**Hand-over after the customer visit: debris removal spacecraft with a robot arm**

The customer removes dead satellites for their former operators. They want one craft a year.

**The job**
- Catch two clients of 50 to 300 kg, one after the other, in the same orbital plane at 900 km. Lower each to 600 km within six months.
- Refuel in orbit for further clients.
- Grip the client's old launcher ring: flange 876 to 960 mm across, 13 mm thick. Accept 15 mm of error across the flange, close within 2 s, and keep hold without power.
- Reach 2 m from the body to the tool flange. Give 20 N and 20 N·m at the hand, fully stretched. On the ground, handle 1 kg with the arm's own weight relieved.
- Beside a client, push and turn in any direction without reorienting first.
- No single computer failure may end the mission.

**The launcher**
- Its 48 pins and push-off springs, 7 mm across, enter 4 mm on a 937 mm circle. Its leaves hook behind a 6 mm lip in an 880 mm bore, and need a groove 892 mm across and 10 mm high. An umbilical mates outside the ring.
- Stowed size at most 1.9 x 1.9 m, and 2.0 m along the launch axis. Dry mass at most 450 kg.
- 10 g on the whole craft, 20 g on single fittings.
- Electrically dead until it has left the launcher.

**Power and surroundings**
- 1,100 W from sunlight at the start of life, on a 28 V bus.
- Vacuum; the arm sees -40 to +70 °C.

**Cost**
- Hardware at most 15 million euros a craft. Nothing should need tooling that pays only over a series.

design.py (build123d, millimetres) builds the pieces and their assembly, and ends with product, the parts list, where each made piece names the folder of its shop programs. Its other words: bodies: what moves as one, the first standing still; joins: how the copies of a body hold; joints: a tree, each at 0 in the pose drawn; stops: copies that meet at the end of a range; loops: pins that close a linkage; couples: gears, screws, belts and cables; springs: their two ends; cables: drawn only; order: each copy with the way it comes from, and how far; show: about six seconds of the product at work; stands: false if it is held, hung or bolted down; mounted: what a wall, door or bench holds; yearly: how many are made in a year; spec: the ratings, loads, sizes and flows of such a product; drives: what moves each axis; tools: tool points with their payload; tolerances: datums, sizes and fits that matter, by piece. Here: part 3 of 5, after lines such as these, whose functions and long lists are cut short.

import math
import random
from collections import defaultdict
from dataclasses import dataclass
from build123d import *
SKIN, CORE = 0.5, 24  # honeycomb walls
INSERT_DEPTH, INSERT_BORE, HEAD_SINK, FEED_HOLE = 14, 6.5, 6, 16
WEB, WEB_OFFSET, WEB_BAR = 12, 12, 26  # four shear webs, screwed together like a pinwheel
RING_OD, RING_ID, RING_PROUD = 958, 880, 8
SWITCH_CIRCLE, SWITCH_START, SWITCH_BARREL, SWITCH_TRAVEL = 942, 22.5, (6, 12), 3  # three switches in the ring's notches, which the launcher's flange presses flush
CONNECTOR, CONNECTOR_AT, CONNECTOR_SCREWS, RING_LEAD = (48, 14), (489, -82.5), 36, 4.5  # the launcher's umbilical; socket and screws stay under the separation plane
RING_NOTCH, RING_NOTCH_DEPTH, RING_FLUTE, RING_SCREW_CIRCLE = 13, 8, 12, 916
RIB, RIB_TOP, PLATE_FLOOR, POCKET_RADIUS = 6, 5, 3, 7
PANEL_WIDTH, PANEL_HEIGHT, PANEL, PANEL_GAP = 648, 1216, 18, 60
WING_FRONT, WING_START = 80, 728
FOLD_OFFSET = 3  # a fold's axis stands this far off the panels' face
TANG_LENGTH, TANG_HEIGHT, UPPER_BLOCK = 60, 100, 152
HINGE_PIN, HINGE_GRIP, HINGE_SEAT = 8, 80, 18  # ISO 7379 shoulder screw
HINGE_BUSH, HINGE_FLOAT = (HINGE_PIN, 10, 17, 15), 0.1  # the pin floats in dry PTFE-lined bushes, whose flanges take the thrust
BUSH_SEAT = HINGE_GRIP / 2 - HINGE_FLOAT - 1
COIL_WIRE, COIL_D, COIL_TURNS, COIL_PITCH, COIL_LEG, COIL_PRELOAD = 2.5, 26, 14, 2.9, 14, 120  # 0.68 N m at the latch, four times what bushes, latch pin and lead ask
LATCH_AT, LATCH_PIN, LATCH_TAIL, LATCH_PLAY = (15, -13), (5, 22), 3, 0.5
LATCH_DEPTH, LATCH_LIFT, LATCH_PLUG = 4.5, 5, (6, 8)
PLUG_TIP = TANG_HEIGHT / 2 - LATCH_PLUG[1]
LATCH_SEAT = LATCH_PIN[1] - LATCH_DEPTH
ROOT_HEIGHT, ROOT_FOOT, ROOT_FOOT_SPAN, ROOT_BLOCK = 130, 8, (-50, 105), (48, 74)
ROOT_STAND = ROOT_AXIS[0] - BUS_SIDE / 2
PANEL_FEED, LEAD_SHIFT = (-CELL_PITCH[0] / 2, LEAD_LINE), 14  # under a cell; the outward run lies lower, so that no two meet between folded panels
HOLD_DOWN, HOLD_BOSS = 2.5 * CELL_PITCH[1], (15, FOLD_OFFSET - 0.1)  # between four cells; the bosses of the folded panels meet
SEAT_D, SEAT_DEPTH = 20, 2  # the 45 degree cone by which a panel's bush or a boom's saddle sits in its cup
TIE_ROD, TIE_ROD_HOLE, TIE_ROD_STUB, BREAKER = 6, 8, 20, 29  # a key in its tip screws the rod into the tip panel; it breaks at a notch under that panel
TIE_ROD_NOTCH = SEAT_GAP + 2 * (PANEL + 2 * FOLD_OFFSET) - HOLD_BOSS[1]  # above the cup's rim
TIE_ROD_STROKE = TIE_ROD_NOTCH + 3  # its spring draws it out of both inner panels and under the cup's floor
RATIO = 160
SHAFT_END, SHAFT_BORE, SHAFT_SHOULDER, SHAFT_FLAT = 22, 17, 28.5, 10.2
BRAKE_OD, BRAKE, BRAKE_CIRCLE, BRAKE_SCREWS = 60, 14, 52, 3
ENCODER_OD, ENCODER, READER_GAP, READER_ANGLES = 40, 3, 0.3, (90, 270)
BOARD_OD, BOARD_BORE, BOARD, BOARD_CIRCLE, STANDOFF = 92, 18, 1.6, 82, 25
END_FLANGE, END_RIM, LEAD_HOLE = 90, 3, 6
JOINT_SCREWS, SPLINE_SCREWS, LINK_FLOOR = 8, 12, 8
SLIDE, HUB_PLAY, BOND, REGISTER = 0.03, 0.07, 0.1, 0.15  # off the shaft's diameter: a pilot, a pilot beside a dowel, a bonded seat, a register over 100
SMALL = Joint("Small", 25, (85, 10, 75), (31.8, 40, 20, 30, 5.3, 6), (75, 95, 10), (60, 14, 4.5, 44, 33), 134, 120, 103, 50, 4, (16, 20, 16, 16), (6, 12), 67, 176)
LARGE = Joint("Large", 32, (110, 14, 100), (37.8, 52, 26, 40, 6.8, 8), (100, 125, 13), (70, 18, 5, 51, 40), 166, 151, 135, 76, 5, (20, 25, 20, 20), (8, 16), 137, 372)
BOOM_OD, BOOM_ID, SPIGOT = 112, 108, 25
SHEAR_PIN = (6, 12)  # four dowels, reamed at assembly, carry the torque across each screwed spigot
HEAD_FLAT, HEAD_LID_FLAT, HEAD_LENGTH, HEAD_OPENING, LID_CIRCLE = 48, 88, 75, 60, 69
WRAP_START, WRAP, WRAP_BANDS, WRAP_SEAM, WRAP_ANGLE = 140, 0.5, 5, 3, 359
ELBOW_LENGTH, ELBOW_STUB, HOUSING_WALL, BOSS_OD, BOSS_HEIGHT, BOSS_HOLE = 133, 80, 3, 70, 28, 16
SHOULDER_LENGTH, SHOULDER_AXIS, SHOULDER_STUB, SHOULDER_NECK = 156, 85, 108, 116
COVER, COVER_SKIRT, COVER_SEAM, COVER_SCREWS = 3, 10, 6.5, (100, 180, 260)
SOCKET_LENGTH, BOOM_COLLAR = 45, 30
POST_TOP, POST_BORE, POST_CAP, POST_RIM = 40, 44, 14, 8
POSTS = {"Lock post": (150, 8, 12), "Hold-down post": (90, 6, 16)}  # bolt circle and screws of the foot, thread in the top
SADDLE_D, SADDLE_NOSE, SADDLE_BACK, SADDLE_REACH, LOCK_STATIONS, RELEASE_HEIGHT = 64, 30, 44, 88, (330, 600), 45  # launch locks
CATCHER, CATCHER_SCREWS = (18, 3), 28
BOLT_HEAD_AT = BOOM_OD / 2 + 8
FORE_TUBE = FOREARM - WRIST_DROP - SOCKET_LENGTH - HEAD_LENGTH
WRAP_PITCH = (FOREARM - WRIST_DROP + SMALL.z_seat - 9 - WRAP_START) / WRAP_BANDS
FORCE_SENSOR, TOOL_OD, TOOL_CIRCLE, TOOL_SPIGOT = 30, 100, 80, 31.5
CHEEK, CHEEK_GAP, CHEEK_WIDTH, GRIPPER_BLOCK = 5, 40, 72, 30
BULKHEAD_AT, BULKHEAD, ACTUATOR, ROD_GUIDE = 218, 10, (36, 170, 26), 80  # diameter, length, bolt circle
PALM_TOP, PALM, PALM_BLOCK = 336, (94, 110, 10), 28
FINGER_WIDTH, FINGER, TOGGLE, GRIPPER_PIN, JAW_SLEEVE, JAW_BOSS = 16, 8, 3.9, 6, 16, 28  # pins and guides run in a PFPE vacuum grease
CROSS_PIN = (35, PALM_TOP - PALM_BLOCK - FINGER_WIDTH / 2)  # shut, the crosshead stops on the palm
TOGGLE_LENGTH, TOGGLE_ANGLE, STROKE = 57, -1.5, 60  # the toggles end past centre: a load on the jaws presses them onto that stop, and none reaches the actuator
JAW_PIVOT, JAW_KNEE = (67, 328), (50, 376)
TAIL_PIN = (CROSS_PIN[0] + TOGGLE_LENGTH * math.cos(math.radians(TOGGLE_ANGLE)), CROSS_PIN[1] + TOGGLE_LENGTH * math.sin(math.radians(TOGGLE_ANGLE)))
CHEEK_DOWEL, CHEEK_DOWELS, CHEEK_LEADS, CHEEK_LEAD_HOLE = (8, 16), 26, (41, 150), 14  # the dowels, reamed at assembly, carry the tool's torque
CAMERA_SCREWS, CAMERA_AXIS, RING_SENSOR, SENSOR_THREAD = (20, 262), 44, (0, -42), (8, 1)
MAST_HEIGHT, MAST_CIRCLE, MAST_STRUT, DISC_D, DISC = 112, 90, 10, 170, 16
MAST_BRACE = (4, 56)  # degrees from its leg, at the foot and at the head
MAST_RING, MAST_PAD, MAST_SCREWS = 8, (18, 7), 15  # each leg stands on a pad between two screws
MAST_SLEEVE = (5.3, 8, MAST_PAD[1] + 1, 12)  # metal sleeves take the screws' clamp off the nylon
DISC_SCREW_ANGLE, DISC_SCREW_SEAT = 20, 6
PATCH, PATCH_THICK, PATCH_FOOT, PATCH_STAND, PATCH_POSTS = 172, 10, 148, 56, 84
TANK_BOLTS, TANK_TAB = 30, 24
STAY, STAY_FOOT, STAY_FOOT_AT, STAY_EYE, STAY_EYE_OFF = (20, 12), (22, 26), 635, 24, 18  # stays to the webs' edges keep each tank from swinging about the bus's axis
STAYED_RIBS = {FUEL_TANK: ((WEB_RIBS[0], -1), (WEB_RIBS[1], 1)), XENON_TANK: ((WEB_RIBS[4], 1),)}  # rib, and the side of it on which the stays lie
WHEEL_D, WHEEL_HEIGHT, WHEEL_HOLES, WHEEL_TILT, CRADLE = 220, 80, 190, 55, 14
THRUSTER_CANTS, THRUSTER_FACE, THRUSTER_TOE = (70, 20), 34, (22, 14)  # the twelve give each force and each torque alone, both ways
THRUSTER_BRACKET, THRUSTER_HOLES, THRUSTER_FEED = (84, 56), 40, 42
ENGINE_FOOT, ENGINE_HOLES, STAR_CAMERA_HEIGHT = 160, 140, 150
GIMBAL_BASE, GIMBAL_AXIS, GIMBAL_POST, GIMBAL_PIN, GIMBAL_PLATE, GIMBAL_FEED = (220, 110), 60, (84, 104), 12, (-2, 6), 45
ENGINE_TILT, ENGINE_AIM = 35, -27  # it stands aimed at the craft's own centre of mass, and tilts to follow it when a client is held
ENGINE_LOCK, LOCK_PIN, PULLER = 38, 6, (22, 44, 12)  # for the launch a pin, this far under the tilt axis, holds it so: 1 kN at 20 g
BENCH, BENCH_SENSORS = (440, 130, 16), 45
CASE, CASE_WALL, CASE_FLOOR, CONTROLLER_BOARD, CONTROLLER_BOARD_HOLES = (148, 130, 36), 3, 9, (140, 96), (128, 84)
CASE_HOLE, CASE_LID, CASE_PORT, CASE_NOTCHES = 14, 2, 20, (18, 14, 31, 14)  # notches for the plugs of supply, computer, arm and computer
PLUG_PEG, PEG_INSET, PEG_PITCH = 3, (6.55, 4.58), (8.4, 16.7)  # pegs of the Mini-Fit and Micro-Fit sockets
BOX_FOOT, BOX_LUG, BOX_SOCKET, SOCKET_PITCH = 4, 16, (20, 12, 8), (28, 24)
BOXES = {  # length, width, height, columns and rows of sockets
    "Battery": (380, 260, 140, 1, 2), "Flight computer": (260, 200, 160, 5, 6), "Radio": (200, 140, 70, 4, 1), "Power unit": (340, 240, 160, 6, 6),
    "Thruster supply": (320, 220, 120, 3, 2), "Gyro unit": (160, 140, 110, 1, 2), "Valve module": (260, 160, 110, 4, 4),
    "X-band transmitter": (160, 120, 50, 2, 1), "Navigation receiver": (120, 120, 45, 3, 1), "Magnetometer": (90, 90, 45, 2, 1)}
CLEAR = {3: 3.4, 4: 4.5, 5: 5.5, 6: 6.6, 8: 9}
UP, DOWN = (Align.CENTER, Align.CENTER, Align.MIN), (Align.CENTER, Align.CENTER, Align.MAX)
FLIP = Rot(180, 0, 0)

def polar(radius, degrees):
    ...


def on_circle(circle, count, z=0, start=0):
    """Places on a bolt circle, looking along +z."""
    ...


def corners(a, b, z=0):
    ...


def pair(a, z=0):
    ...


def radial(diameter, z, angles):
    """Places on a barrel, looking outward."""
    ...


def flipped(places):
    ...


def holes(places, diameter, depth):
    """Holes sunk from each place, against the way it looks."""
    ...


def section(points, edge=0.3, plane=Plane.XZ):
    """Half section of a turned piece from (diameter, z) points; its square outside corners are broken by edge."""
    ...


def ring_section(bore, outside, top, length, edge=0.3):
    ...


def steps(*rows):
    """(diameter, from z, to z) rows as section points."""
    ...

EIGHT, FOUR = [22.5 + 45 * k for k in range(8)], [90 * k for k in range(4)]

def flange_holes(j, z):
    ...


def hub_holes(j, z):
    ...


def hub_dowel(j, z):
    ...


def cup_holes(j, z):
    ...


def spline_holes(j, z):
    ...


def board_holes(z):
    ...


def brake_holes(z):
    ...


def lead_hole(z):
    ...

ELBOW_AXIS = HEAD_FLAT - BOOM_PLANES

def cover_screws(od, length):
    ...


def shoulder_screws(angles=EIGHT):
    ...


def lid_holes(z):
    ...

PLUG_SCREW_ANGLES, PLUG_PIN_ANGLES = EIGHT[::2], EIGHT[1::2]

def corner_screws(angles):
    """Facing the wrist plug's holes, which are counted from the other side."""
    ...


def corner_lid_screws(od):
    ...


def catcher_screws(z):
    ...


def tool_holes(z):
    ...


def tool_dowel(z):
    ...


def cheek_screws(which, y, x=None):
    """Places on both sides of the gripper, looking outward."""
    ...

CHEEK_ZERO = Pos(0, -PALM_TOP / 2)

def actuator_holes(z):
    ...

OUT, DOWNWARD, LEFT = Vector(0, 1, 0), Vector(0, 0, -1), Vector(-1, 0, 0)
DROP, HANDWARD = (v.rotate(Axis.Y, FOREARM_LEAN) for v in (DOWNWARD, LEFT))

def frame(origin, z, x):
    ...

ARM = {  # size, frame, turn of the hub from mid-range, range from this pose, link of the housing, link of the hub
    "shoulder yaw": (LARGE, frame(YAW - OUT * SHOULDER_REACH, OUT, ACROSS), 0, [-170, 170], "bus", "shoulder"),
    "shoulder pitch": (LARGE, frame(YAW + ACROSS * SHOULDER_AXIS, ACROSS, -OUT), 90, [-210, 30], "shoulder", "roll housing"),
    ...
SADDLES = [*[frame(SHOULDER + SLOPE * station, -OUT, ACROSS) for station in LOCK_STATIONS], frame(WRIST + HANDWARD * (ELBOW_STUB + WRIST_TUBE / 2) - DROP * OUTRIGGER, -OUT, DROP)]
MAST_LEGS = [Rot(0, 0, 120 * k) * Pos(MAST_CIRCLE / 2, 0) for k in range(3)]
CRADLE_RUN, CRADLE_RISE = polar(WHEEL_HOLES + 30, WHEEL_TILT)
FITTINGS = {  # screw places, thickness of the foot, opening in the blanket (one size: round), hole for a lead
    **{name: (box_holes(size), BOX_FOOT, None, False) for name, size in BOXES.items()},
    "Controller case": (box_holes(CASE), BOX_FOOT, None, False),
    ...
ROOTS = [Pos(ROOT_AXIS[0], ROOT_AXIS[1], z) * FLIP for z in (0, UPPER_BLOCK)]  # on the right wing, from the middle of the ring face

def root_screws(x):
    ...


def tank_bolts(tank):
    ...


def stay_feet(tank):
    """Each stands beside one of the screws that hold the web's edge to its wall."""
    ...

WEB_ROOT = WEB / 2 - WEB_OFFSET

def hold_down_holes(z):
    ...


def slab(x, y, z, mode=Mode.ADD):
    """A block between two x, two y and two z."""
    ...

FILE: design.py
COIL_END = COIL_TURNS * COIL_PITCH / 2


def make_hinge_spring():
    with BuildPart() as spring:
        with BuildLine() as path:
            add(Helix(COIL_PITCH, 2 * COIL_END, COIL_D / 2, (0, 0, -COIL_END), mode=Mode.PRIVATE), rotation=90)
        helix = path.edges()[0]
        with BuildSketch(Plane(helix @ 0, z_dir=helix % 0)):
            Circle(COIL_WIRE / 2)
        sweep(is_frenet=True)
        for face, way in zip(spring.faces().filter_by(GeomType.PLANE).sort_by(Axis.Z), ((1, 0, 0), (-1, 0, 0))):
            extrude(face, COIL_LEG, dir=way)
    return spring.part


# ================================================================ brackets and stands
def foot_screws(piece):
    places, thick = FITTINGS[piece][:2]
    return [place * Pos(0, 0, thick) for place in places]


def disc_screws(z):
    return on_circle(DISC_D - 20, 4, z, DISC_SCREW_ANGLE)

def make_antenna_mast():
    """Three legs and six braces between two rings, in a polymer that the antenna does not see."""
    with BuildPart() as mast:
        revolve(ring_section(MAST_CIRCLE - MAST_STRUT, MAST_CIRCLE + MAST_STRUT, BOX_FOOT, BOX_FOOT, 0), Axis.Z)
        with BuildSketch(), Locations(*MAST_LEGS):
            SlotCenterToCenter(2 * MAST_SCREWS, MAST_PAD[0])
        extrude(amount=MAST_PAD[1])
        revolve(ring_section(MAST_CIRCLE - 16, DISC_D - 4, MAST_HEIGHT, MAST_RING, 0), Axis.Z)
        for leg in range(0, 360, 120):
            for side, d in ((-1, MAST_STRUT), (1, MAST_STRUT), (0, MAST_STRUT - 2)):
                foot = Vector(*polar(MAST_CIRCLE / 2, leg + side * MAST_BRACE[0]), 2)
                head = Vector(*polar(MAST_CIRCLE / 2, leg + side * MAST_BRACE[1]), MAST_HEIGHT - 5)
                with BuildSketch(Plane.XY.offset(foot.Z)), Locations((foot.X, foot.Y)):
                    Circle(d / 2)
                extrude(amount=(head - foot).length, dir=(head - foot).normalized())
        holes(foot_screws("Antenna mast"), MAST_SLEEVE[1], MAST_SLEEVE[2])
        holes(on_circle(MAST_CIRCLE + 2 * MAST_SCREWS, 3, MAST_HEIGHT), MAST_SLEEVE[3] + 1, MAST_RING)  # for the outer sleeves and screws
        holes(disc_screws(MAST_HEIGHT), 5, MAST_RING)
    return mast.part


def make_disc_antenna():
    with BuildPart() as disc:
        revolve(section([(0, 0), (DISC_D, 0), (DISC_D, DISC - 6), (0, DISC - 6)], 1), Axis.Z)
        holes(disc_screws(DISC), CLEAR[4], DISC)
        with BuildSketch(Plane.XY.offset(DISC_SCREW_SEAT)), PolarLocations(DISC_D / 2, 4, DISC_SCREW_ANGLE):
            SlotCenterToCenter(20, 10)  # notches in the rim, for the screws' heads
        extrude(amount=DISC, mode=Mode.SUBTRACT)
        with Locations((0, 0, DISC - 6)):
            Box(44, 44, 0.6, align=UP)
    return disc.part


def patch_screws(z):
    return corners(PATCH_POSTS, PATCH_POSTS, z)


def make_patch_stand():
    with BuildPart() as stand:
        with BuildSketch():
            RectangleRounded(PATCH_FOOT, PATCH_FOOT, 4)
        extrude(amount=BOX_FOOT)
        with BuildSketch():
            RectangleRounded(PATCH_POSTS - 26, PATCH_POSTS - 26, 4)
            with GridLocations(PATCH_POSTS, PATCH_POSTS, 2, 2):
                Circle(6)
        extrude(amount=PATCH_STAND)
        holes([Pos(0, 0, PATCH_STAND)], 44, PATCH_STAND)
        holes(foot_screws("Patch stand"), CLEAR[5], BOX_FOOT)
        holes(patch_screws(PATCH_STAND), CLEAR[4], PATCH_STAND)
        holes(flipped(patch_screws(0)), 8, 12)
    return stand.part


def make_patch_antenna():
    with BuildPart() as patch:
        Box(PATCH, PATCH, PATCH_THICK, align=UP)
        holes(flipped(patch_screws(0)), 4, PATCH_THICK - 2)
    return patch.part


def make_post(piece, height):
    """A hollow cone that carries a release unit, which screws into its top."""
    top, (circle, _, thread) = height - RELEASE_HEIGHT, POSTS[piece]
    with BuildPart() as post:
        revolve(section([*steps((circle + 2 * POST_RIM, 0, BOX_FOOT)), (circle - 20, BOX_FOOT), (POST_TOP, top), *steps((thread, top, top - POST_CAP)), (POST_BORE, top - POST_CAP), (circle - 22, 0)], 0), Axis.Z)
        holes(foot_screws(piece), CLEAR[5], BOX_FOOT)
    return post.part


CUP_FLOOR = RELEASE_HEIGHT - SEAT_DEPTH - 0.5
RELEASE_TAIL = CUP_FLOOR - BREAKER - TIE_ROD_STROKE - 7


def release_cup():
    """Section points of a release unit's body, and of the cup that takes the cone of a bush or a saddle."""
    top = RELEASE_HEIGHT
    return [*steps((34, 0, top - 10), (40, top - 10, top)), (SEAT_D, top), (SEAT_D - 2 * (top - CUP_FLOOR), CUP_FLOOR)]


def make_release_nut():
    """Its thread's segments stand open."""
    with BuildPart() as nut:
        revolve(section([(0, -12), *steps((POSTS["Lock post"][2], -12, 0)), *release_cup(), *steps((CLEAR[8], CUP_FLOOR, CUP_FLOOR - 14)), (0, CUP_FLOOR - 14)], 0.5), Axis.Z)
    return nut.part


def make_rod_breaker():
    """A heated sleeve stretches the tie rod until its notch breaks, and a spring draws the rod down into the tail. The rod lies drawn back, its broken end in the cup's floor."""
    notch = RELEASE_HEIGHT + TIE_ROD_NOTCH - TIE_ROD_STROKE
    with BuildPart() as breaker:
        revolve(section([(0, RELEASE_TAIL), *steps((13, RELEASE_TAIL, -POST_CAP), (POSTS["Hold-down post"][2], -POST_CAP, 0)), *release_cup(),
                         *steps((CLEAR[TIE_ROD], CUP_FLOOR, CUP_FLOOR - BREAKER), (TIE_ROD, CUP_FLOOR - BREAKER, notch)), (0, notch)], 0.5), Axis.Z)
    return breaker.part


CRADLE_FACE = Pos(0, 0, BOX_FOOT + 8 + CRADLE_RISE / 2) * Rot(0, -WHEEL_TILT, 0)
STANDING = Rot(90, 0, 0)  # a piece milled from its side, stood on its foot


def make_wheel_cradle():
    """Two of these tilt a reaction wheel; the four wheels' axes form a tetrahedron."""
    run, toe, lug = CRADLE_RUN / 2, BOX_FOOT + 8, CRADLE_RUN / 2 + 26
    with BuildPart() as cradle:
        with BuildSketch() as outline:
            Polygon((-lug, 0), (lug, 0), (lug, BOX_FOOT), (run + 6, BOX_FOOT), (run + 6, toe + CRADLE_RISE), (run, toe + CRADLE_RISE), (-run, toe), (-run, BOX_FOOT), (-lug, BOX_FOOT), align=None)
            fillet(outline.vertices().filter_by(lambda v: abs(v.Y - BOX_FOOT) < 0.1 and abs(v.X) < lug - 1), 3.5)
        extrude(amount=CRADLE / 2, both=True)
        with BuildSketch() as window:
            Polygon((-run + 30, 14), (run - 8, 14), (run - 8, CRADLE_RISE - 40), align=None)
            fillet(window.vertices(), 7)
        extrude(amount=CRADLE, both=True, mode=Mode.SUBTRACT)
        holes([STANDING.inverse() * place for place in foot_screws("Wheel cradle")], CLEAR[5], BOX_FOOT)
        holes([STANDING.inverse() * CRADLE_FACE * place for place in pair(WHEEL_HOLES)], 5, 12)
    return cradle.part


BRACKET_ROOF = [Vector(*THRUSTER_TOE) + sum((Vector(*polar(THRUSTER_FACE, 180 - cant)) for cant in THRUSTER_CANTS[:k]), Vector()) for k in range(3)]
THRUSTER_SEATS = [Pos((a.X + b.X) / 2, 0, (a.Y + b.Y) / 2) * Rot(0, cant, 0) for a, b, cant in zip(BRACKET_ROOF, BRACKET_ROOF[1:], THRUSTER_CANTS)]


def thruster_screws(z):
    return [Pos(0, y, z) for y in (-THRUSTER_HOLES / 2, THRUSTER_HOLES / 2)]


def make_thruster_bracket():
    lug, roof = THRUSTER_BRACKET[0] / 2, [(p.X, p.Y) for p in BRACKET_ROOF]
    with BuildPart() as bracket:
        with BuildSketch() as outline:
            Polygon((-lug, 0), (lug, 0), (lug, BOX_FOOT), (roof[0][0], BOX_FOOT), *roof, (roof[-1][0], BOX_FOOT), (-lug, BOX_FOOT), align=None)
            fillet(outline.vertices().filter_by(lambda v: abs(v.Y - BOX_FOOT) < 0.1 and abs(v.X) < lug - 1), 6.5)
            with Locations((-6, 16)):
                Circle(9, mode=Mode.SUBTRACT)
        extrude(amount=THRUSTER_BRACKET[1] / 2, both=True)
        holes([STANDING.inverse() * place for place in foot_screws("Thruster bracket")], CLEAR[5], BOX_FOOT + 1)
        holes([STANDING.inverse() * seat * place for seat in THRUSTER_SEATS for place in thruster_screws(0)], 4, 12)
    return bracket.part


BENCH_SEATS = [Pos(76 * k, 0, BENCH[2]) for k in range(-2, 3)]


def sensor_screws(z):
    return [Pos(0, y, z) for y in (-BENCH_SENSORS, BENCH_SENSORS)]


def make_sensor_bench():
    """Keeps the rendezvous sensors in line with each other."""
    with BuildPart() as bench:
        with BuildSketch():
            RectangleRounded(*BENCH[:2], 6)
        extrude(amount=BOX_FOOT)
        with BuildSketch():
            RectangleRounded(BENCH[0] - 50, BENCH[1] - 16, 6)
        extrude(amount=BENCH[2])
        with BuildSketch(Plane.XY.offset(BOX_FOOT)):
            RectangleRounded(BENCH[0] - 70, 44, 12)
        extrude(amount=BENCH[2], mode=Mode.SUBTRACT)
        holes([Pos(0, 0, BOX_FOOT)], CASE_HOLE, BOX_FOOT)
        holes(foot_screws("Sensor bench"), CLEAR[5], BOX_FOOT)
        holes([seat * place for seat in BENCH_SEATS for place in sensor_screws(0)], 4, BENCH[2])
    return bench.part


def case_screws(z):
    return corners(CASE[0] - 9, CASE[1] - 9, z)


def controller_board_holes(z):
    return corners(*CONTROLLER_BOARD_HOLES, z)


CASE_PORTS = [Pos(side * CASE[0] / 2, y, CASE_FLOOR + 9) * Rot(0, 90 * side, 0) for side in (-1, 1) for y in (-CASE_PORT, CASE_PORT)]


def make_controller_case():
    length, width, height = CASE
    with BuildPart() as case:
        with BuildSketch():
            RectangleRounded(length + 2 * BOX_LUG, width, 6)
        extrude(amount=BOX_FOOT)
        with BuildSketch():
            RectangleRounded(length, width, 6)
        extrude(amount=height)
        with BuildSketch(Plane.XY.offset(CASE_FLOOR + 3)):
            RectangleRounded(length - 2 * CASE_WALL, width - 2 * CASE_WALL, 14)
        extrude(amount=height, mode=Mode.SUBTRACT)
        with BuildSketch(Plane.XY.offset(CASE_WALL)):
            RectangleRounded(length - 2 * CASE_WALL, CONTROLLER_BOARD_HOLES[1] - 8, 7)  # a ledge in each corner carries the board
            RectangleRounded(CONTROLLER_BOARD_HOLES[0] - 8, width - 2 * CASE_WALL, 7)
        extrude(amount=CASE_FLOOR, mode=Mode.SUBTRACT)
        holes(foot_screws("Controller case"), CLEAR[5], BOX_FOOT)
        holes(controller_board_holes(CASE_FLOOR + 3), 3, 10)
        holes(case_screws(height), 3, 10)
        for port, notch in zip(CASE_PORTS, CASE_NOTCHES):
            with Locations((port.position.X, port.position.Y, CASE_FLOOR + 3)):
                Box(4 * CASE_WALL, notch, height, align=UP, mode=Mode.SUBTRACT)
    return case.part


def make_controller_lid():
    with BuildPart() as lid:
        with BuildSketch():
            RectangleRounded(*CASE[:2], 6)
        extrude(amount=CASE_LID)
        holes(case_screws(CASE_LID), CLEAR[3], CASE_LID)
    return lid.part


def make_controller_board():
    with BuildPart() as board:
        Box(*CONTROLLER_BOARD, BOARD, align=UP)
        holes(controller_board_holes(BOARD), 3.2, BOARD)
        power, signal = (CONTROLLER_BOARD[0] / 2 - inset for inset in PEG_INSET)
        pegs = [(-signal, CASE_PORT), (signal, CASE_PORT), *[(x, side * pitch / 2 - CASE_PORT) for x, pitch in zip((-power, signal), PEG_PITCH) for side in (-1, 1)]]
        holes([Pos(x, y, BOARD) for x, y in pegs], PLUG_PEG, BOARD)
    return board.part


# ================================================================ bought equipment
def box_sockets(piece):
    """On the end toward +x, looking outward."""
    length, _, _, columns, rows = BOXES[piece]
    return [Pos(length / 2, (column - (columns - 1) / 2) * SOCKET_PITCH[0], 30 + row * SOCKET_PITCH[1]) * Rot(0, 90, 0) for row in range(rows) for column in range(columns)]


def make_box(piece):
    """A unit of stacked trays."""
    length, width, height = BOXES[piece][:3]
    with BuildPart() as box:
        Box(length + 2 * BOX_LUG, width, BOX_FOOT, align=UP)
        Box(length, width, height, align=UP)
        with Locations((0, 0, height)), GridLocations(length / 6, 0, 5, 1):
            Box(2, width, 2, align=DOWN, mode=Mode.SUBTRACT)
        with Locations(*box_sockets(piece)):
            Box(BOX_SOCKET[1], BOX_SOCKET[0], BOX_SOCKET[2], align=UP)
        holes(foot_screws(piece), CLEAR[5], BOX_FOOT)
    return box.part


def make_turned_unit(piece, outline, foot=None):
    """A round unit from (diameter, z) points, on a foot that is a disc or a (length, width) plate."""
    with BuildPart() as unit:
        revolve(section([(0, 0), *outline, (0, outline[-1][1])], 0.8), Axis.Z)
        if foot:
            with BuildSketch():
                RectangleRounded(*foot, min(foot) / 2 - 1 if foot[0] > 2 * foot[1] else 6)
            extrude(amount=BOX_FOOT)
        holes(foot_screws(piece), CLEAR[5], BOX_FOOT)
    return unit.part


def make_rod_antenna():
    with BuildPart() as antenna:
        add(make_turned_unit("Rod antenna", steps((30, 0, 10), (7, 10, 72), (11, 72, 80)), (66, 16)))
        Box(16, 50, BOX_FOOT, align=UP)
    return antenna.part


def make_horizon_sensor():
    with BuildPart() as sensor:
        with BuildSketch():
            RegularPolygon(42, 8, rotation=22.5)
        extrude(amount=46)
        with BuildSketch():
            SlotOverall(104, 14)
        extrude(amount=BOX_FOOT)
        holes([Rot(0, 0, -45) * place for place in pair(32, 46)], 11, 8)
        holes(foot_screws("Horizon sensor"), CLEAR[5], BOX_FOOT)
    return sensor.part


def make_sun_sensor():
    with BuildPart() as sensor:
        add(make_turned_unit("Sun sensor", steps((108, 0, BOX_FOOT), (84, BOX_FOOT, 18))))
        for turn in (45, -45):
            with Locations(Pos(0, 0, 18) * Rot(0, 0, turn)):
                Box(58 if turn > 0 else 30, 8, 2, align=DOWN, mode=Mode.SUBTRACT)
    return sensor.part


def make_front_sun_sensor():
    """Looks the way the cells face."""
    with BuildPart() as sensor:
        add(make_turned_unit("Front sun sensor", steps((44, 0, 20), (26, 20, 28), (18, 28, 26)), (88, 34)))
        with Locations(Pos(0, 0, 11) * Rot(90, 0, 0)):
            Cylinder(7, 42, align=UP)  # the shell of its socket
    return sensor.part


def make_helix_antenna():
    return make_turned_unit("Helix antenna", [*steps((58, 0, 8)), (52, 8), (36, 76), *steps((42, 76, 84))], (82, 14))


def make_refuelling_coupling():
    return make_turned_unit("Refuelling coupling", [*steps((92, 0, BOX_FOOT), (56, BOX_FOOT, 40), (40, 40, 72), (48, 72, 85)), (30, 85), (20, 74)])


def make_xenon_coupling():
    """Its narrow foot fits between a star camera and the fill valves."""
    return make_turned_unit("Xenon coupling", [*steps((56, 0, 40), (40, 40, 72), (48, 72, 85)), (30, 85), (20, 74)], (96, 60))


def make_star_camera():
    return make_turned_unit("Star camera", [*steps((70, 0, 60)), (44, 60), (90, STAR_CAMERA_HEIGHT), (86, STAR_CAMERA_HEIGHT), (40, 64)], (102, 102))


def make_separation_switch():
    """Screws into the floor of a notch. Its plunger stands released, proud of the ring's face."""
    with BuildPart() as switch:
        Cylinder(SWITCH_BARREL[0] / 2, SWITCH_BARREL[1], align=DOWN)
        with BuildSketch():
            RegularPolygon(4, 6, major_radius=False)
        extrude(amount=RING_NOTCH_DEPTH - 2)
        Cylinder(1.5, RING_NOTCH_DEPTH + SWITCH_TRAVEL, align=UP)
    return switch.part


def make_separation_connector():
    with BuildPart() as connector:
        with BuildSketch():
            SlotOverall(*CONNECTOR)
        extrude(amount=BOX_FOOT)
        Box(CONNECTOR_SCREWS - 12, CONNECTOR[1], RING_PROUD - 1, align=UP)
        with BuildSketch(Plane.XY.offset(2)):
            RectangleRounded(CONNECTOR_SCREWS - 16, CONNECTOR[1] - 6, 2)
        extrude(amount=RING_PROUD, mode=Mode.SUBTRACT)
        holes(foot_screws("Separation connector"), CLEAR[5], BOX_FOOT)
    return connector.part


def make_fill_valve():
    return make_turned_unit("Fill valve", steps((22, 0, 26), (12, 26, 34), (18, 34, 50)), (60, 24))


def make_wall_socket(piece, shell, foot):
    """A connector in a wall: its shell's diameter, and its foot."""
    return make_turned_unit(piece, steps((shell, 0, 14), (shell - 4, 14, 8)), foot)


def engine_screws(z):
    return corners(ENGINE_HOLES, ENGINE_HOLES, z)


def puller_seat():
    return Pos(-GIMBAL_POST[1], 0, GIMBAL_AXIS - ENGINE_LOCK) * Rot(0, -90, 0)


def make_pin_puller():
    """Screws into the gimbal's idle post. Its pin stands pulled; for the launch it reaches 10 further, through the cradle's arm."""
    (d, length, thread), post = PULLER, GIMBAL_POST[1] - GIMBAL_POST[0]
    with BuildPart() as puller:
        revolve(section([(0, -post), *steps((LOCK_PIN, -post, 2 - post), (thread, 2 - post, 0), (d, 0, length)), (0, length)], 0.5), Axis.Z)
    return puller.part


def make_gimbal_base():
    """Two posts with the tilt axis along x; the drive sits on one of them, the launch lock in the other."""
    near, far = GIMBAL_POST
    axis = Pos(0, 0, GIMBAL_AXIS) * Rot(0, 90, 0)
    with BuildPart() as base:
        Box(*GIMBAL_BASE, BOX_FOOT, align=UP)
        for side in (-1, 1):
            slab((side * near, side * far), (-15, 15), (0, GIMBAL_AXIS + 15))
        with Locations(axis):
            Cylinder((GIMBAL_PIN + SLIDE) / 2, 2 * far, mode=Mode.SUBTRACT)
        with Locations(axis * Pos(0, 0, far)):
            Cylinder(28, 46, align=UP)
        holes(pair(2 * GIMBAL_FEED, BOX_FOOT), FEED_HOLE, BOX_FOOT)
        holes([puller_seat()], PULLER[2], far - near)
        holes(foot_screws("Engine gimbal base"), CLEAR[5], BOX_FOOT)
    return base.part


def make_gimbal_cradle():
    """Lies about the tilt axis. An arm hangs beside the idle post, with the hole for the launch lock's pin."""
    side = Plane.YZ.offset(0.5 - GIMBAL_POST[0])
    lock = polar(ENGINE_LOCK, -90 - ENGINE_AIM)
    with BuildPart() as cradle:
        slab(*[(-ENGINE_FOOT / 2, ENGINE_FOOT / 2)] * 2, GIMBAL_PLATE)
        Cylinder(GIMBAL_PIN / 2, 2 * GIMBAL_POST[1] - 2, rotation=(0, 90, 0))
        for end in (-1, 1):
            slab((end * ENGINE_FOOT / 2, end * (GIMBAL_POST[0] - 0.1)), (-10, 10), (-10, 10))
        with BuildSketch(side):
            SlotCenterPoint([v / 2 for v in lock], lock, 3 * LOCK_PIN + 6)
            with Locations(lock):
                Circle((LOCK_PIN + SLIDE) / 2, mode=Mode.SUBTRACT)
            with Locations((0, GIMBAL_PLATE[1])):
                Rectangle(ENGINE_FOOT, ENGINE_FOOT, align=(Align.CENTER, Align.MIN), mode=Mode.SUBTRACT)
        extrude(amount=8)
        holes([Pos(GIMBAL_FEED, 0, GIMBAL_PLATE[1])], 24, 2 * GIMBAL_PIN)
        holes(engine_screws(GIMBAL_PLATE[1]), 5, GIMBAL_PIN)
    return cradle.part


def make_hall_thruster():
    with BuildPart() as engine:
        revolve(section([(0, 0), *steps((70, 0, 30), (140, 30, 110), (104, 110, 86), (70, 86, 110)), (0, 110)], 0.8), Axis.Z)
        with BuildSketch():
            RectangleRounded(ENGINE_FOOT, ENGINE_FOOT, 6)
        extrude(amount=BOX_FOOT)
        holes(engine_screws(BOX_FOOT), CLEAR[5], BOX_FOOT)
    return engine.part


def make_thruster():
    """Valve, heat barrier, catalyst bed and nozzle."""
    with BuildPart() as thruster:
        revolve(section([(0, 0), *steps((26, 0, 44), (10, 44, 62), (22, 62, 84)), (6, 90), (24, 116), (22, 116), (3, 92), (0, 92)], 0.5), Axis.Z)
        with BuildSketch():
            SlotOverall(THRUSTER_HOLES + 12, 20, rotation=90)
        extrude(amount=BOX_FOOT)
        holes(thruster_screws(BOX_FOOT), CLEAR[4], BOX_FOOT)
    return thruster.part


def make_bench_sensor(body, lens):
    """A camera, lamp or rangefinder: its body's height, and its lens as (diameter, length)."""
    with BuildPart() as sensor:
        Box(30, 2 * BENCH_SENSORS + 14, BOX_FOOT, align=UP)
        Box(66, 72, body, align=UP)
        revolve(section([(0, 0), *steps((lens[0], 0, body + lens[1]), (lens[0] - 6, body + lens[1], body + lens[1] - 6)), (0, body + lens[1] - 4)]), Axis.Z)
        holes(sensor_screws(BOX_FOOT), CLEAR[4], BOX_FOOT)
    return sensor.part


def make_reaction_wheel():
    with BuildPart() as wheel:
        revolve(section([(0, 0), *steps((WHEEL_D, 0, WHEEL_HEIGHT - 25)), (WHEEL_D - 70, WHEEL_HEIGHT), (0, WHEEL_HEIGHT)], 2), Axis.Z)
        with BuildSketch():
            RectangleRounded(WHEEL_HOLES + 16, WHEEL_HOLES + 16, 8)
        extrude(amount=BOX_FOOT)
        holes(corners(WHEEL_HOLES, WHEEL_HOLES, BOX_FOOT), CLEAR[5], BOX_FOOT)
    return wheel.part


def make_torque_rod():
    with BuildPart() as rod:
        with Locations(Pos(0, 0, 20) * Rot(0, 90, 0)):
            Cylinder(13, 520)
        with Locations(*pair(440)):
            Box(20, 58, BOX_FOOT, align=UP)
            Box(20, 32, 36, align=UP)
        holes(foot_screws("Torque rod"), CLEAR[5], BOX_FOOT)
    return rod.part


TANK_PADS = (WEB_OFFSET + WEB / 2, WEB_ROOT)  # the two webs' faces in a quadrant, from the middle of the bus


def tank_threads(tank):
    """In the frame of the quadrant between the first and the last web."""
    return [place for bolt in tank_bolts(tank) for x, y in [tuple(bolt.position)[:2]] for place in (Pos(x, y, TANK_PADS[0]) * FLIP, Pos(TANK_PADS[1], y, x) * Rot(0, -90, 0))]


def stay_eye(tank):
    """From the stay's foot: along its web, and off the web's face."""
    d, _, off, _ = tank
    return off + d / 2 + STAY_EYE_OFF - STAY_FOOT_AT, off - WEB_OFFSET


def tank_stays(tank):
    """In the quadrant's frame: each stay's place, and the way along its z that leads off its lug."""
    spots = [(foot.position.Y, side) for foot, (_, side) in zip(stay_feet(tank), STAYED_RIBS[tank])]
    return [stay for y, side in spots for stay in (
        (frame((STAY_FOOT_AT, y, TANK_PADS[0]), -OUT, (1, 0, 0)), -side), (frame((TANK_PADS[1], y, STAY_FOOT_AT), OUT, (0, 0, 1)), side))]


def lug_threads(tank):
    return [stay * Pos(*stay_eye(tank), -side * STAY[1] / 2) * Rot(90 - 90 * side, 0, 0) for stay, side in tank_stays(tank)]


def make_tank_stay(tank):
    """Its foot stands on y = 0."""
    eye, knee = stay_eye(tank), (0, STAY_FOOT[1] / 2 + 2)
    with BuildPart() as stay:
        with BuildSketch() as outline:
            Rectangle(*STAY_FOOT, align=(Align.CENTER, Align.MIN))
            SlotCenterPoint([(a + b) / 2 for a, b in zip(knee, eye)], eye, STAY[0])
            with Locations(eye):
                Circle(STAY_EYE / 2)
        with BuildSketch() as rounded:
            add(Face(outline.face().outer_wire().offset_2d(POCKET_RADIUS).offset_2d(-POCKET_RADIUS, Kind.ARC)))
        extrude(rounded.sketch, STAY[1] / 2, both=True)
        holes([Pos(*eye, STAY[1] / 2)], CLEAR[8], STAY[1])
        holes([STANDING], 8, 18)
    return stay.part


def make_tank(tank):
    """A pressure vessel with girth tabs for two webs, and lugs for its stays; drawn solid."""
    d, length, off, ribs = tank
    middle = sum(ribs) / 2
    with BuildPart() as vessel:
        with BuildSketch(Plane.XY.offset(off)), Locations((off, middle)):
            SlotOverall(length, d, rotation=90)
            Rectangle(24, length + 30)
            split(bisect_by=Plane.YZ.offset(off))
        revolve(axis=Axis((off, 0, off), (0, 1, 0)))
        for y in ribs:
            slab((off - 45, off + 45), (y - TANK_TAB / 2, y + TANK_TAB / 2), (TANK_PADS[0], off))
            slab((TANK_PADS[1], off), (y - TANK_TAB / 2, y + TANK_TAB / 2), (off - 45, off + 45))
        with Locations(*[thread * Pos(-STAY_EYE_OFF / 2, 0) for thread in lug_threads(tank)]):
            Box(2 * STAY_EYE_OFF + STAY_EYE, STAY_EYE + 8, TANK_TAB, align=DOWN)
        holes(tank_threads(tank) + lug_threads(tank), 8, 16)
    return vessel.part


# ================================================================ where each copy sits, and the order of assembly
PLACES, BODIES, JOINS = defaultdict(list), defaultdict(list, bus=[]), []
JOINTS, STOPS, COUPLES, LOOPS, SPRINGS, DRIVES = [], [], [], [], [], []


def point(place, x=0, y=0, z=0):
    return [round(v, 3) for v in (place * Pos(x, y, z)).position]


def way(place, x=0, y=0, z=1):
    return [round(v, 6) for v in (place * Pos(x, y, z)).position - place.position]


def copy(piece, place, body="bus"):
    PLACES[piece].append(place)
    BODIES[body].append(f"{piece}-{len(PLACES[piece])}")
    return BODIES[body][-1]


def put(order, names, come_from=(0, 0, 1), travel=100, **more):
    order.append({"put": list(names), "from": list(come_from), "travel": travel, **more})
    return names


def fit(order, piece, place, body="bus", side=1, travel=100):
    """One copy, which comes along its own z."""
    return put(order, [copy(piece, place, body)], way(place, z=side), travel)[0]


def screws(order, d, length, places, body="bus", kind="Screw", travel=None):
    """Screws with their heads on these places, locked against the shaking of the launch; those that come from one side go in one step."""
    sides = defaultdict(list)
    for place in places:
        sides[tuple(round(v, 4) + 0.0 for v in way(place))].append(copy(f"{kind} M{d}x{length}, thread lock", place, body))
    for side, names in sides.items():
        put(order, names, side, travel or length + 10)


def group(order, name, its_steps, come_from, travel):
    order.append({"group": name, "steps": its_steps})
    put(order, ["@" + name], come_from, travel)


def bearing(order, piece, place, inner_body, outer_body, side):
    put(order, [copy(f"{piece} inner ring", place, inner_body), copy(f"{piece} outer ring", place, outer_body)], way(place, z=side), 130)


def join(a, b, how="glue"):
    JOINS.append([a, b, how])


def dowels(order, size, places, seat, body):
    """Pressed into the copy called seat, until they end on these places."""
    for place in places:
        join(fit(order, "Dowel {}x{}".format(*size), place * Pos(0, 0, -size[1]), body, travel=size[1] + 10), seat, "press")


def last(piece):
    return f"{piece}-{len(PLACES[piece])}"


def build_joint(order, name):
    """A cartridge, built aside and screwed into its link."""
    j, at, turn, span, fixed, turning = ARM[name]
    size, hub, rotor, back = j.name, at * Rot(0, 0, turn), f"{name} rotor", way(at, z=-1)
    unit, motor, shaft, board = [], [], [], []

    hub_copy = fit(unit, f"{size} output hub", hub, turning)
    dowels(unit, j.dowel, [hub * p for p in hub_dowel(j, j.dowel[1] / 2)], hub_copy, turning)
    fit(unit, f"{size} bearing retainer", at, fixed, -1)
    bearing(unit, f"{size} output bearing", at * Pos(0, 0, j.z_spacer), turning, fixed, -1)
    fit(unit, f"{size} inner spacer", hub, turning, -1)
    fit(unit, f"{size} outer spacer", at, fixed, -1)
    bearing(unit, f"{size} output bearing", at * Pos(0, 0, j.z_nut), turning, fixed, -1)
    fit(unit, f"{size} preload nut", hub, turning, -1)
    tube = fit(unit, f"{size} cable tube", hub, turning, -1)
    join(tube, hub_copy)
    flexspline = fit(unit, f"{size} flexspline", hub, turning, -1, 150)
    fit(unit, f"{size} cup clamp", hub, turning, -1, 150)
    screws(unit, j.cup[5], j.screw_lengths[2], flipped([hub * p for p in cup_holes(j, j.z_cup - j.cup[4] - 2)]), turning, travel=130)
    fit(unit, f"{size} bearing housing", at, fixed, -1, 150)
    fit(unit, f"{size} circular spline", at, fixed, -1, 120)

    housing = fit(motor, f"{size} motor housing", at, fixed)
    bearing(motor, "Rotor bearing", at * Pos(0, 0, j.z_wall), rotor, fixed, -1)
    stator = fit(motor, f"{size} stator", at, fixed, -1)
    spindle = fit(shaft, f"{size} rotor shaft", at, rotor)
    magnets = fit(shaft, f"{size} rotor", at, rotor, -1)
    group(motor, f"{name} rotor", shaft, back, 100)
    generator = fit(motor, f"{size} wave generator", at, rotor)
    screws(motor, 4, 5, [at * radial(2 * SHAFT_FLAT + 10, j.z_spline + 3, [0])[0]], rotor, "Set screw", 30)
    group(unit, f"{name} motor", motor, back, 130)
    screws(unit, j.screw, j.screw_lengths[1], flipped([at * p for p in spline_holes(j, j.z_motor - 4)]), fixed, travel=100)

    bearing(unit, "Rotor bearing", at * Pos(0, 0, j.z_ring), rotor, fixed, -1)
    fit(unit, "Rotor stop", at * Pos(0, 0, j.z_ring), fixed, -1)
    fit(unit, "Wave washer", at * Pos(0, 0, j.z_washer), fixed, -1)
    cover = fit(unit, f"{size} end cover", at, fixed, -1)
    join(fit(unit, "Motor lead bush", at * lead_hole(j.z_cover - END_RIM)[0] * FLIP, fixed, travel=20), cover)
    put(unit, [copy("Board standoff", at * p, fixed) for p in flipped(board_holes(j.z_cover - END_RIM))], back, 50)
    brake = "Brake" if j is LARGE else "Small brake"  # each slips below what its gear bears for a moment
    disc = copy(f"{brake} disc", at * Pos(0, 0, j.z_brake), rotor)
    put(unit, [copy(f"{brake} body", at * Pos(0, 0, j.z_brake), fixed), disc], back, 50)
    screws(unit, 3, 20, flipped([at * p for p in brake_holes(j.z_brake - BRAKE)]), fixed, travel=40)
    input_ring = fit(unit, "Input encoder ring", at * Pos(0, 0, j.z_encoder), rotor, -1, 30)
    output_ring = fit(unit, "Output encoder ring", hub * Pos(0, 0, j.z_encoder - ENCODER - 1), turning, -1, 30)
    card = fit(board, "Joint board", at * Pos(0, 0, j.z_board) * FLIP, fixed)
    for piece, angle in zip(("Input encoder reader", "Output encoder reader"), READER_ANGLES):
        join(fit(board, piece, at * Pos(0, 0, j.z_board) * Rot(0, 0, angle), fixed, travel=30), card, "solder")
    group(unit, f"{name} board", board, back, 40)
    screws(unit, 3, 8, flipped([at * p for p in board_holes(j.z_board - BOARD)]), fixed)
    unit.append({"put": [copy(f"{size} band heater", at, fixed)], "in_place": "wound"})
    join(BODIES[fixed][-1], housing)
    for a, b in ((stator, housing), (magnets, spindle), (generator, spindle), (disc, spindle), (input_ring, spindle), (output_ring, tube)):
        join(a, b)

    group(order, f"{name} cartridge", unit, way(at), 180)
    screws(order, j.screw, j.screw_lengths[0], [at * p for p in flange_holes(j, -1 - j.screw)], fixed)

    reversed_joint = name == "wrist pitch"  # its housing is on the outer link
    inner, outer = (turning, fixed) if reversed_joint else (fixed, turning)
    JOINTS.append({"name": name, "type": "hinge", "on": inner, "moves": outer, "at": point(at), "axis": way(at), "range": span})
    JOINTS.append({"name": rotor, "type": "hinge", "on": fixed, "moves": rotor, "at": point(at), "axis": way(at)})
    COUPLES.append({"follows": rotor, "drive": name, "ratio": RATIO if reversed_joint else -RATIO, "between": [generator, flexspline], "unit": True})
    DRIVES.append({"joint": name, "by": [stator, magnets], "rated": j.rated, "peak": j.peak, "speed": 5, "brake": True})


def hub_frame(name):
    return ARM[name][1] * Rot(0, 0, ARM[name][2])


def screw_to_hub(order, name, at, travel=None):
    j, body = ARM[name][0], ARM[name][5]
    screws(order, j.screw + 1, j.screw_lengths[3], [at * p for p in hub_holes(j, LINK_FLOOR)], body, travel=travel)


def close_housing(order, name, length):
    j, at, _, _, body, _ = ARM[name]
    fit(order, f"{j.name} housing cover", at * Pos(0, 0, -length), body, -1, 30)
    screws(order, 3, 8, [at * p for p in cover_screws(j.flange, length)], body, "Button screw")


def fit_adapter(order, name):
    fit(order, "Hub adapter", hub_frame(name), ARM[name][5], travel=40)
    screw_to_hub(order, name, hub_frame(name), 50)
    return last("Hub adapter")


def fix_on_adapter(order, adapter, places, body):
    """Screws and dowels through a sleeve; places gives them for a list of angles."""
    screws(order, 5, 10, places(EIGHT), body, "Button screw")
    dowels(order, SHEAR_PIN, places(FOUR), adapter, body)


def fit_saddle(order, piece, at, tube, body):
    unit, head = [], at * Pos(0, 0, BOLT_HEAD_AT)
    saddle = fit(unit, piece, at, body)
    fit(unit, "Retractor spring", head, body, -1, 50)
    fit(unit, "Arm launch bolt", head * FLIP, body, travel=50)
    if piece == "Wrist saddle":
        fit(unit, "Bolt catcher", at * Pos(0, 0, BOOM_OD / 2 - CATCHER[1]), body, -1, 40)
        screws(unit, 4, 12, [at * p for p in catcher_screws(BOOM_OD / 2 - CATCHER[1])], body, travel=40)
    group(order, saddle.lower(), unit, way(at), 30)
    join(saddle, tube)


TOOL = hub_frame("tool roll") * Pos(0, 0, FORCE_SENSOR)
HEAD = frame(ARM["elbow"][1].position, OUT, DROP)
CORNER = frame(ARM["wrist pitch"][1].position, OUT, -DROP)
TOOLWARD = Rot(0, 90, 0)

def build_gripper(order):
    foot, unit, up = [], [], way(TOOL)
    fit(order, "Force sensor", hub_frame("tool roll"), "gripper", travel=20)
    screw_to_hub(order, "tool roll", hub_frame("tool roll"), 50)
    base = fit(foot, "Gripper base", TOOL, "gripper", travel=20)
    for hole in tool_dowel(-SMALL.dowel[1] / 2):  # pressed in on the bench from the spigot's side, with the flange on an anvil, so the force sensor bears none of it
        join(fit(foot, "Dowel {}x{}".format(*SMALL.dowel), TOOL * hole, "gripper", -1, 20), base, "press")
    group(order, "gripper base", foot, up, 20)
    screws(order, 6, 16, [TOOL * p for p in tool_holes(LINK_FLOOR)], "gripper", travel=50)

    fit(unit, "Gripper bulkhead", TOOL, "gripper")
    case, rod = put(unit, [copy("Gripper actuator case", TOOL, "gripper"), copy("Gripper actuator rod", TOOL, "crosshead")], way(TOOL, z=-1), 100)
    unit.append({"put": [copy("Gripper band heater", TOOL, "gripper")], "in_place": "wound"})
    join(BODIES["gripper"][-1], case)
    screws(unit, 3, 16, [TOOL * p for p in actuator_holes(BULKHEAD_AT + BULKHEAD)], "gripper", travel=60)
    put(unit, [copy("Crosshead", TOOL * Pos(0, 0, CROSS_PIN[1]) * STANDING, "crosshead")], up, 30)
    JOINTS.append({"name": "grip", "type": "slide", "on": "gripper", "moves": "crosshead", "at": point(TOOL, z=CROSS_PIN[1]), "axis": up, "range": [-STROKE, 0]})
    STOPS.append({"joint": "grip", "at": 0, "between": ["Crosshead-1", "Gripper palm-1"]})
    # The jaws shut in 1.2 s, and about 350 N takes the toggles over centre. Rolling the client's flange at the wrist's peak torque loads one nose with 4.9 kN.
    DRIVES.append({"joint": "grip", "by": [case, rod], "rated": 500, "peak": 600, "speed": 50, "brake": True})

    def pin(steps_, side, at, length, body):
        across = way(side)
        put(steps_, [copy(f"Shoulder screw {GRIPPER_PIN}x{length}", side * Pos(*at, length / 2), body)], across, length + 15)
        put(steps_, [copy("Lock nut M5", side * Pos(*at, -length / 2) * FLIP, body)], [-v for v in across], 15)

    sides = {"outer": TOOL * STANDING, "inner": TOOL * Rot(0, 0, 180) * STANDING}
    outside = CHEEK_GAP / 2 + CHEEK

    def fix_cheeks(steps_, which):
        dowels(steps_, CHEEK_DOWEL, [TOOL * p for p in cheek_screws(which, outside, CHEEK_DOWELS)], f"Gripper {which}-1", "gripper")
        screws(steps_, 4, 12, [TOOL * p for p in cheek_screws(which, outside)], "gripper")

    for which, side in sides.items():
        for z in (FINGER / 2 + 0.1, -FINGER / 2 - 0.1 - TOGGLE):
            fit(unit, "Toggle link", side * Pos(*CROSS_PIN, z) * Rot(0, 0, TOGGLE_ANGLE), f"{which} toggle", 1 if z > 0 else -1, 30)
        pin(unit, side, CROSS_PIN, 16, f"{which} toggle")
    fit(unit, "Gripper cheek", sides["outer"] * Pos(0, 0, CHEEK_GAP / 2) * CHEEK_ZERO.inverse(), "gripper", travel=30)
    put(unit, [copy("Gripper palm", TOOL * Pos(0, 0, PALM_TOP), "gripper")], up, 50)
    fit(unit, "Gripper cheek", sides["inner"] * Pos(0, 0, CHEEK_GAP / 2) * CHEEK_ZERO.inverse(), "gripper", travel=50)
    screws(unit, 4, 12, [TOOL * p for p in cheek_screws("bulkhead", outside)], "gripper")
    fix_cheeks(unit, "palm")
    for side, cheek, heights in ((sides["outer"], "Gripper cheek-1", CHEEK_LEADS[1:]), (sides["inner"], "Gripper cheek-2", CHEEK_LEADS)):
        for y in heights:
            join(fit(unit, "Cheek bush", side * Pos(0, y, outside), "gripper", travel=20), cheek)
    for which, side in sides.items():
        jaw, toggle, fingers = f"{which} jaw", f"{which} toggle", []
        sleeve = fit(fingers, "Jaw sleeve", side * Pos(*JAW_PIVOT), jaw)
        for z in (-FINGER / 2,) if which == "outer" else (FINGER + 0.2, -2 * FINGER - 0.2):
            join(fit(fingers, "Gripper finger", side * Pos(*JAW_PIVOT, z), jaw, 1 if z > -5 else -1, 30), sleeve)
        group(unit, jaw, fingers, way(side, 1, 0, 0), 90)
        pin(unit, side, JAW_PIVOT, CHEEK_GAP + 2 * CHEEK, "gripper")
        pin(unit, side, TAIL_PIN, 16 if which == "outer" else 35, toggle)
        JOINTS.append({"name": jaw, "type": "hinge", "on": "gripper", "moves": jaw, "at": point(side, *JAW_PIVOT), "axis": way(side)})
        JOINTS.append({"name": toggle, "type": "hinge", "on": "crosshead", "moves": toggle, "at": point(side, *CROSS_PIN), "axis": way(side)})
        LOOPS.append({"between": [toggle, jaw], "at": point(side, *TAIL_PIN), "axis": way(side)})
    fit(unit, "Ring sensor", TOOL * Pos(*RING_SENSOR, PALM_TOP - 0.5), "gripper", -1, 15)
    seat = sides["inner"] * Pos(0, CAMERA_SCREWS[1], outside)
    fit(unit, "Wrist camera", seat, "gripper", travel=30)
    screws(unit, 4, 8, [seat * p for p in pair(2 * CAMERA_SCREWS[0], 3)], "gripper", travel=40)
    group(order, "gripper", unit, up, 60)
    fix_cheeks(order, "base")


def build_arm(order):
    """From the shoulder outward, on the bench."""
    pitch, roll, elbow, wrist, bend, tool = (ARM[name][1] for name in list(ARM)[1:])
    upper, fore, hand = [], [], []
    fit(order, "Shoulder housing", pitch, "shoulder")
    build_joint(order, "shoulder pitch")
    close_housing(order, "shoulder pitch", SHOULDER_LENGTH)
    adapter = fit_adapter(order, "shoulder pitch")
    put(order, [copy("Shoulder housing", roll, "roll housing")], way(pitch), 40)
    fix_on_adapter(order, adapter, lambda angles: [roll * p for p in shoulder_screws(angles)], "roll housing")
    build_joint(order, "shoulder roll")
    close_housing(order, "shoulder roll", SHOULDER_LENGTH)
    adapter = fit_adapter(order, "shoulder roll")

    tube = fit(upper, "Upper boom tube", roll * Pos(0, 0, LINK_FLOOR + BOOM_COLLAR), "upper boom")
    join(fit(upper, "Boom collar", roll * Pos(0, 0, LINK_FLOOR), "upper boom", -1, 40), tube)
    join(put(upper, [copy("Elbow housing", elbow, "upper boom")], way(roll), 40)[0], tube)
    for saddle in SADDLES[:2]:
        fit_saddle(upper, "Lock saddle", saddle, tube, "upper boom")
    group(order, "upper boom", upper, way(roll), 40)
    fix_on_adapter(order, adapter, lambda angles: [roll * p for p in radial(SHOULDER_NECK, LINK_FLOOR + SPIGOT / 2, angles)], "upper boom")
    build_joint(order, "elbow")
    close_housing(order, "elbow", ELBOW_LENGTH)

    along = HEAD * Pos(0, 0, HEAD_FLAT) * TOOLWARD
    tube = fit(fore, "Forearm tube", along * Pos(0, 0, HEAD_LENGTH), "forearm")
    for band in range(WRAP_BANDS):
        join(fit(fore, "Forearm wrap", along * Pos(0, 0, WRAP_START + band * WRAP_PITCH) * Rot(0, 0, 180), "forearm", travel=FORE_TUBE), tube)
    join(put(fore, [copy("Forearm head", HEAD, "forearm")], -DROP, 40)[0], tube)
    join(fit(fore, "Joint socket", wrist, "forearm", travel=40), tube)
    group(order, "forearm", fore, OUT, 30)
    screw_to_hub(order, "elbow", HEAD, 110)
    fit(order, "Head lid", HEAD * Pos(0, 0, HEAD_LID_FLAT), "forearm", travel=20)
    screws(order, 3, 8, [HEAD * p for p in lid_holes(HEAD_LID_FLAT + COVER)], "forearm", "Button screw")
    build_joint(order, "wrist roll")
    fit(order, "Wrist plug", wrist, "wrist corner", travel=20)
    screw_to_hub(order, "wrist roll", wrist, 40)
    put(order, [copy("Wrist corner", CORNER, "wrist corner")], DROP, 40)
    screws(order, 4, 12, [CORNER * p for p in corner_screws(PLUG_SCREW_ANGLES)], "wrist corner", "Button screw")
    dowels(order, SHEAR_PIN, [CORNER * p for p in corner_screws(PLUG_PIN_ANGLES)], "Wrist plug-1", "wrist corner")

    housing = fit(hand, "Elbow housing", bend, "hand")
    tube = fit(hand, "Wrist tube", bend * Pos(ELBOW_STUB, 0, ELBOW_AXIS) * TOOLWARD, "hand", travel=40)
    for other in (housing, fit(hand, "Joint socket", tool, "hand", travel=40)):
        join(other, tube)
    fit_saddle(hand, "Wrist saddle", SADDLES[2], tube, "hand")
    build_joint(hand, "wrist pitch")
    close_housing(hand, "wrist pitch", ELBOW_LENGTH)
    build_joint(hand, "tool roll")
    build_gripper(hand)
    group(order, "hand", hand, -OUT, 30)
    screw_to_hub(order, "wrist pitch", CORNER, 110)
    fit(order, "Corner lid", CORNER, "wrist corner", travel=30)
    screws(order, 3, 8, [CORNER * p for p in corner_lid_screws(BOOM_OD)], "wrist corner", "Button screw")


def build_hinge(order, name, at, pieces, inner, outer, latch=None):
    """Two bushed leaves on a shoulder screw, with the latch of that name if there is one; returns the leaves."""
    unit, turned = [], at * Rot(0, 180, 0)

    def leaf(piece, place, body):
        bushed = []
        own = fit(bushed, piece, place, body)
        for seat in [Pos(0, 0, BUSH_SEAT)] + [Pos(0, 0, HINGE_FLOAT + 1) * FLIP] * (piece == "Stop leaf"):
            join(fit(bushed, "Hinge bush", place * seat, body, travel=90), own, "press")
        group(unit, own.lower(), bushed, way(place), 100)
        return own

    first = leaf(pieces[0], at, inner)
    if pieces[0] != "Stop leaf":
        put(unit, [copy("Hinge damper case", at, inner), copy("Hinge damper rotor", turned, outer)], way(turned), 50)
        coil, leg = fit(unit, "Hinge spring", at, inner, -1, 60), (COIL_LEG, COIL_D / 2, -COIL_END)
        SPRINGS.append({"copy": coil, "from": [inner, point(at, -leg[0], leg[1], -leg[2])], "to": [outer, point(at, *leg)]})
    second = leaf(pieces[1], turned, outer)
    fit(unit, f"Shoulder screw {HINGE_PIN}x{HINGE_GRIP}", at * Pos(0, 0, HINGE_GRIP / 2), inner, travel=130)
    fit(unit, "Lock nut M6", at * Pos(0, 0, -HINGE_GRIP / 2) * FLIP, inner, travel=40)
    if latch:
        bore = at * Pos(*LATCH_AT)
        pin, spring = fit(unit, "Latch pin", bore, latch, travel=80), fit(unit, "Latch spring", bore * Pos(0, 0, LATCH_SEAT), inner, travel=60)
        screws(unit, *LATCH_PLUG, [bore * Pos(0, 0, TANG_HEIGHT / 2)], inner, "Set screw", 30)
        JOINTS.append({"name": latch, "type": "slide", "on": inner, "moves": latch, "at": point(bore), "axis": way(bore), "range": [0, LATCH_LIFT]})
        STOPS.extend([{"joint": latch, "at": 0, "between": [pin, second]}, {"joint": latch, "at": LATCH_LIFT, "between": [pin, BODIES[inner][-1]]}])
        SPRINGS.append({"copy": spring, "from": [latch, point(bore, z=LATCH_SEAT)], "to": [inner, point(bore, z=PLUG_TIP)]})
    order.append({"group": name, "steps": unit})
    return first, second


def build_wing(order, side, wing, hold_down):
    """The panels are bonded round their hinges; the second folds to the front, the third to the back."""
    # The dampers alone time the opening: cords that tie the hinges together, and switches that report them open, are left out
    unit, front = [], way(wing, 0, -1, 0)
    names = [f"{side} wing root", f"{side} inner fold", f"{side} outer fold"]
    bodies = ["bus"] + [f"{side} panel {k}" for k in (1, 2, 3)]
    middles = [WING_START + PANEL_WIDTH / 2 + k * (PANEL_WIDTH + PANEL_GAP) for k in range(3)]
    backs = [wing * Pos(x, WING_FRONT + PANEL) * STANDING for x in middles]
    axes = [wing * ROOTS[0], wing * Pos(middles[0] + (PANEL_WIDTH + PANEL_GAP) / 2, WING_FRONT - FOLD_OFFSET),
            wing * Pos(middles[1] + (PANEL_WIDTH + PANEL_GAP) / 2, WING_FRONT + PANEL + FOLD_OFFSET) * FLIP]
    skins, cores, leaves, meeting = [], [], defaultdict(list), []
    for k, back in enumerate(backs):
        panel = []
        skins.append(fit(panel, "Panel skin", back, bodies[k + 1]))
        cores.append(fit(panel, "Panel core" if k < 2 else "Tip panel core", back * Pos(0, 0, SKIN), bodies[k + 1], travel=30))
        join(skins[k], cores[k])
        join(fit(panel, "Panel bush", back * Pos(*PANEL_FEED), bodies[k + 1], travel=30), cores[k])
        unit.append({"group": f"{side} substrate {k + 1}", "steps": panel})
    for k, axis in enumerate(axes):
        put(unit, [f"@{side} substrate {k + 1}"], [-v for v in front], 60)
        upper = Pos(*way(wing, z=UPPER_BLOCK)) * axis
        for block, at in (("lower", axis), ("upper", upper)):
            pieces = ("Root bracket", "Root leaf") if k == 0 else ("Spring leaf",) * 2 if block == "lower" else ("Stop leaf",) * 2
            first, second = build_hinge(unit, f"{side} {block} hinge {k + 1}", at, pieces, bodies[k], bodies[k + 1], f"{names[k]} latch" if block == "lower" else None)
            put(unit, [f"@{side} {block} hinge {k + 1}"], front if k else way(wing, -1, 0, 0), 80)
            leaves[k].append(first), leaves[k + 1].append(second)
        meeting.append([first, second])
    for k, back in enumerate(backs):
        face = fit(unit, "Panel skin", back * Pos(0, 0, PANEL - SKIN), bodies[k + 1], travel=40)
        for other in (cores[k], fit(unit, "Solar cell sheet", back * Pos(0, 0, PANEL), bodies[k + 1], travel=40), *leaves[k + 1]):
            join(face, other)
        for leaf in leaves[k + 1]:
            join(skins[k], leaf)
    put(unit, [copy("Tie rod stub", backs[2] * hole, bodies[3]) for hole in hold_down_holes(TIE_ROD_STUB - HOLD_BOSS[1])], [-v for v in front], TIE_ROD_STUB + 10)
    group(order, f"{side} wing", unit, way(wing, 1, 0, 0), 130)
    screws(order, 5, 20, [wing * root * p for root in ROOTS for p in root_screws(ROOT_FOOT - ROOT_STAND)])
    for k, axis in enumerate(axes):
        first = {f"{name} latch": LATCH_LIFT for name in names} | {names[0]: 45, names[2]: 180} if k == 1 else {f"{names[k]} latch": LATCH_LIFT}  # it folds like a concertina
        JOINTS.append({"name": names[k], "type": "hinge", "on": bodies[k], "moves": bodies[k + 1], "at": point(axis), "axis": way(axis, z=-1), "range": [0, 180 if k else 90], "after": first})
        STOPS.extend([{"joint": names[k], "at": 0, "between": meeting[k]}, {"joint": names[k], "at": 180 if k else 90, "between": meeting[k] if k else [cores[0], hold_down]}])
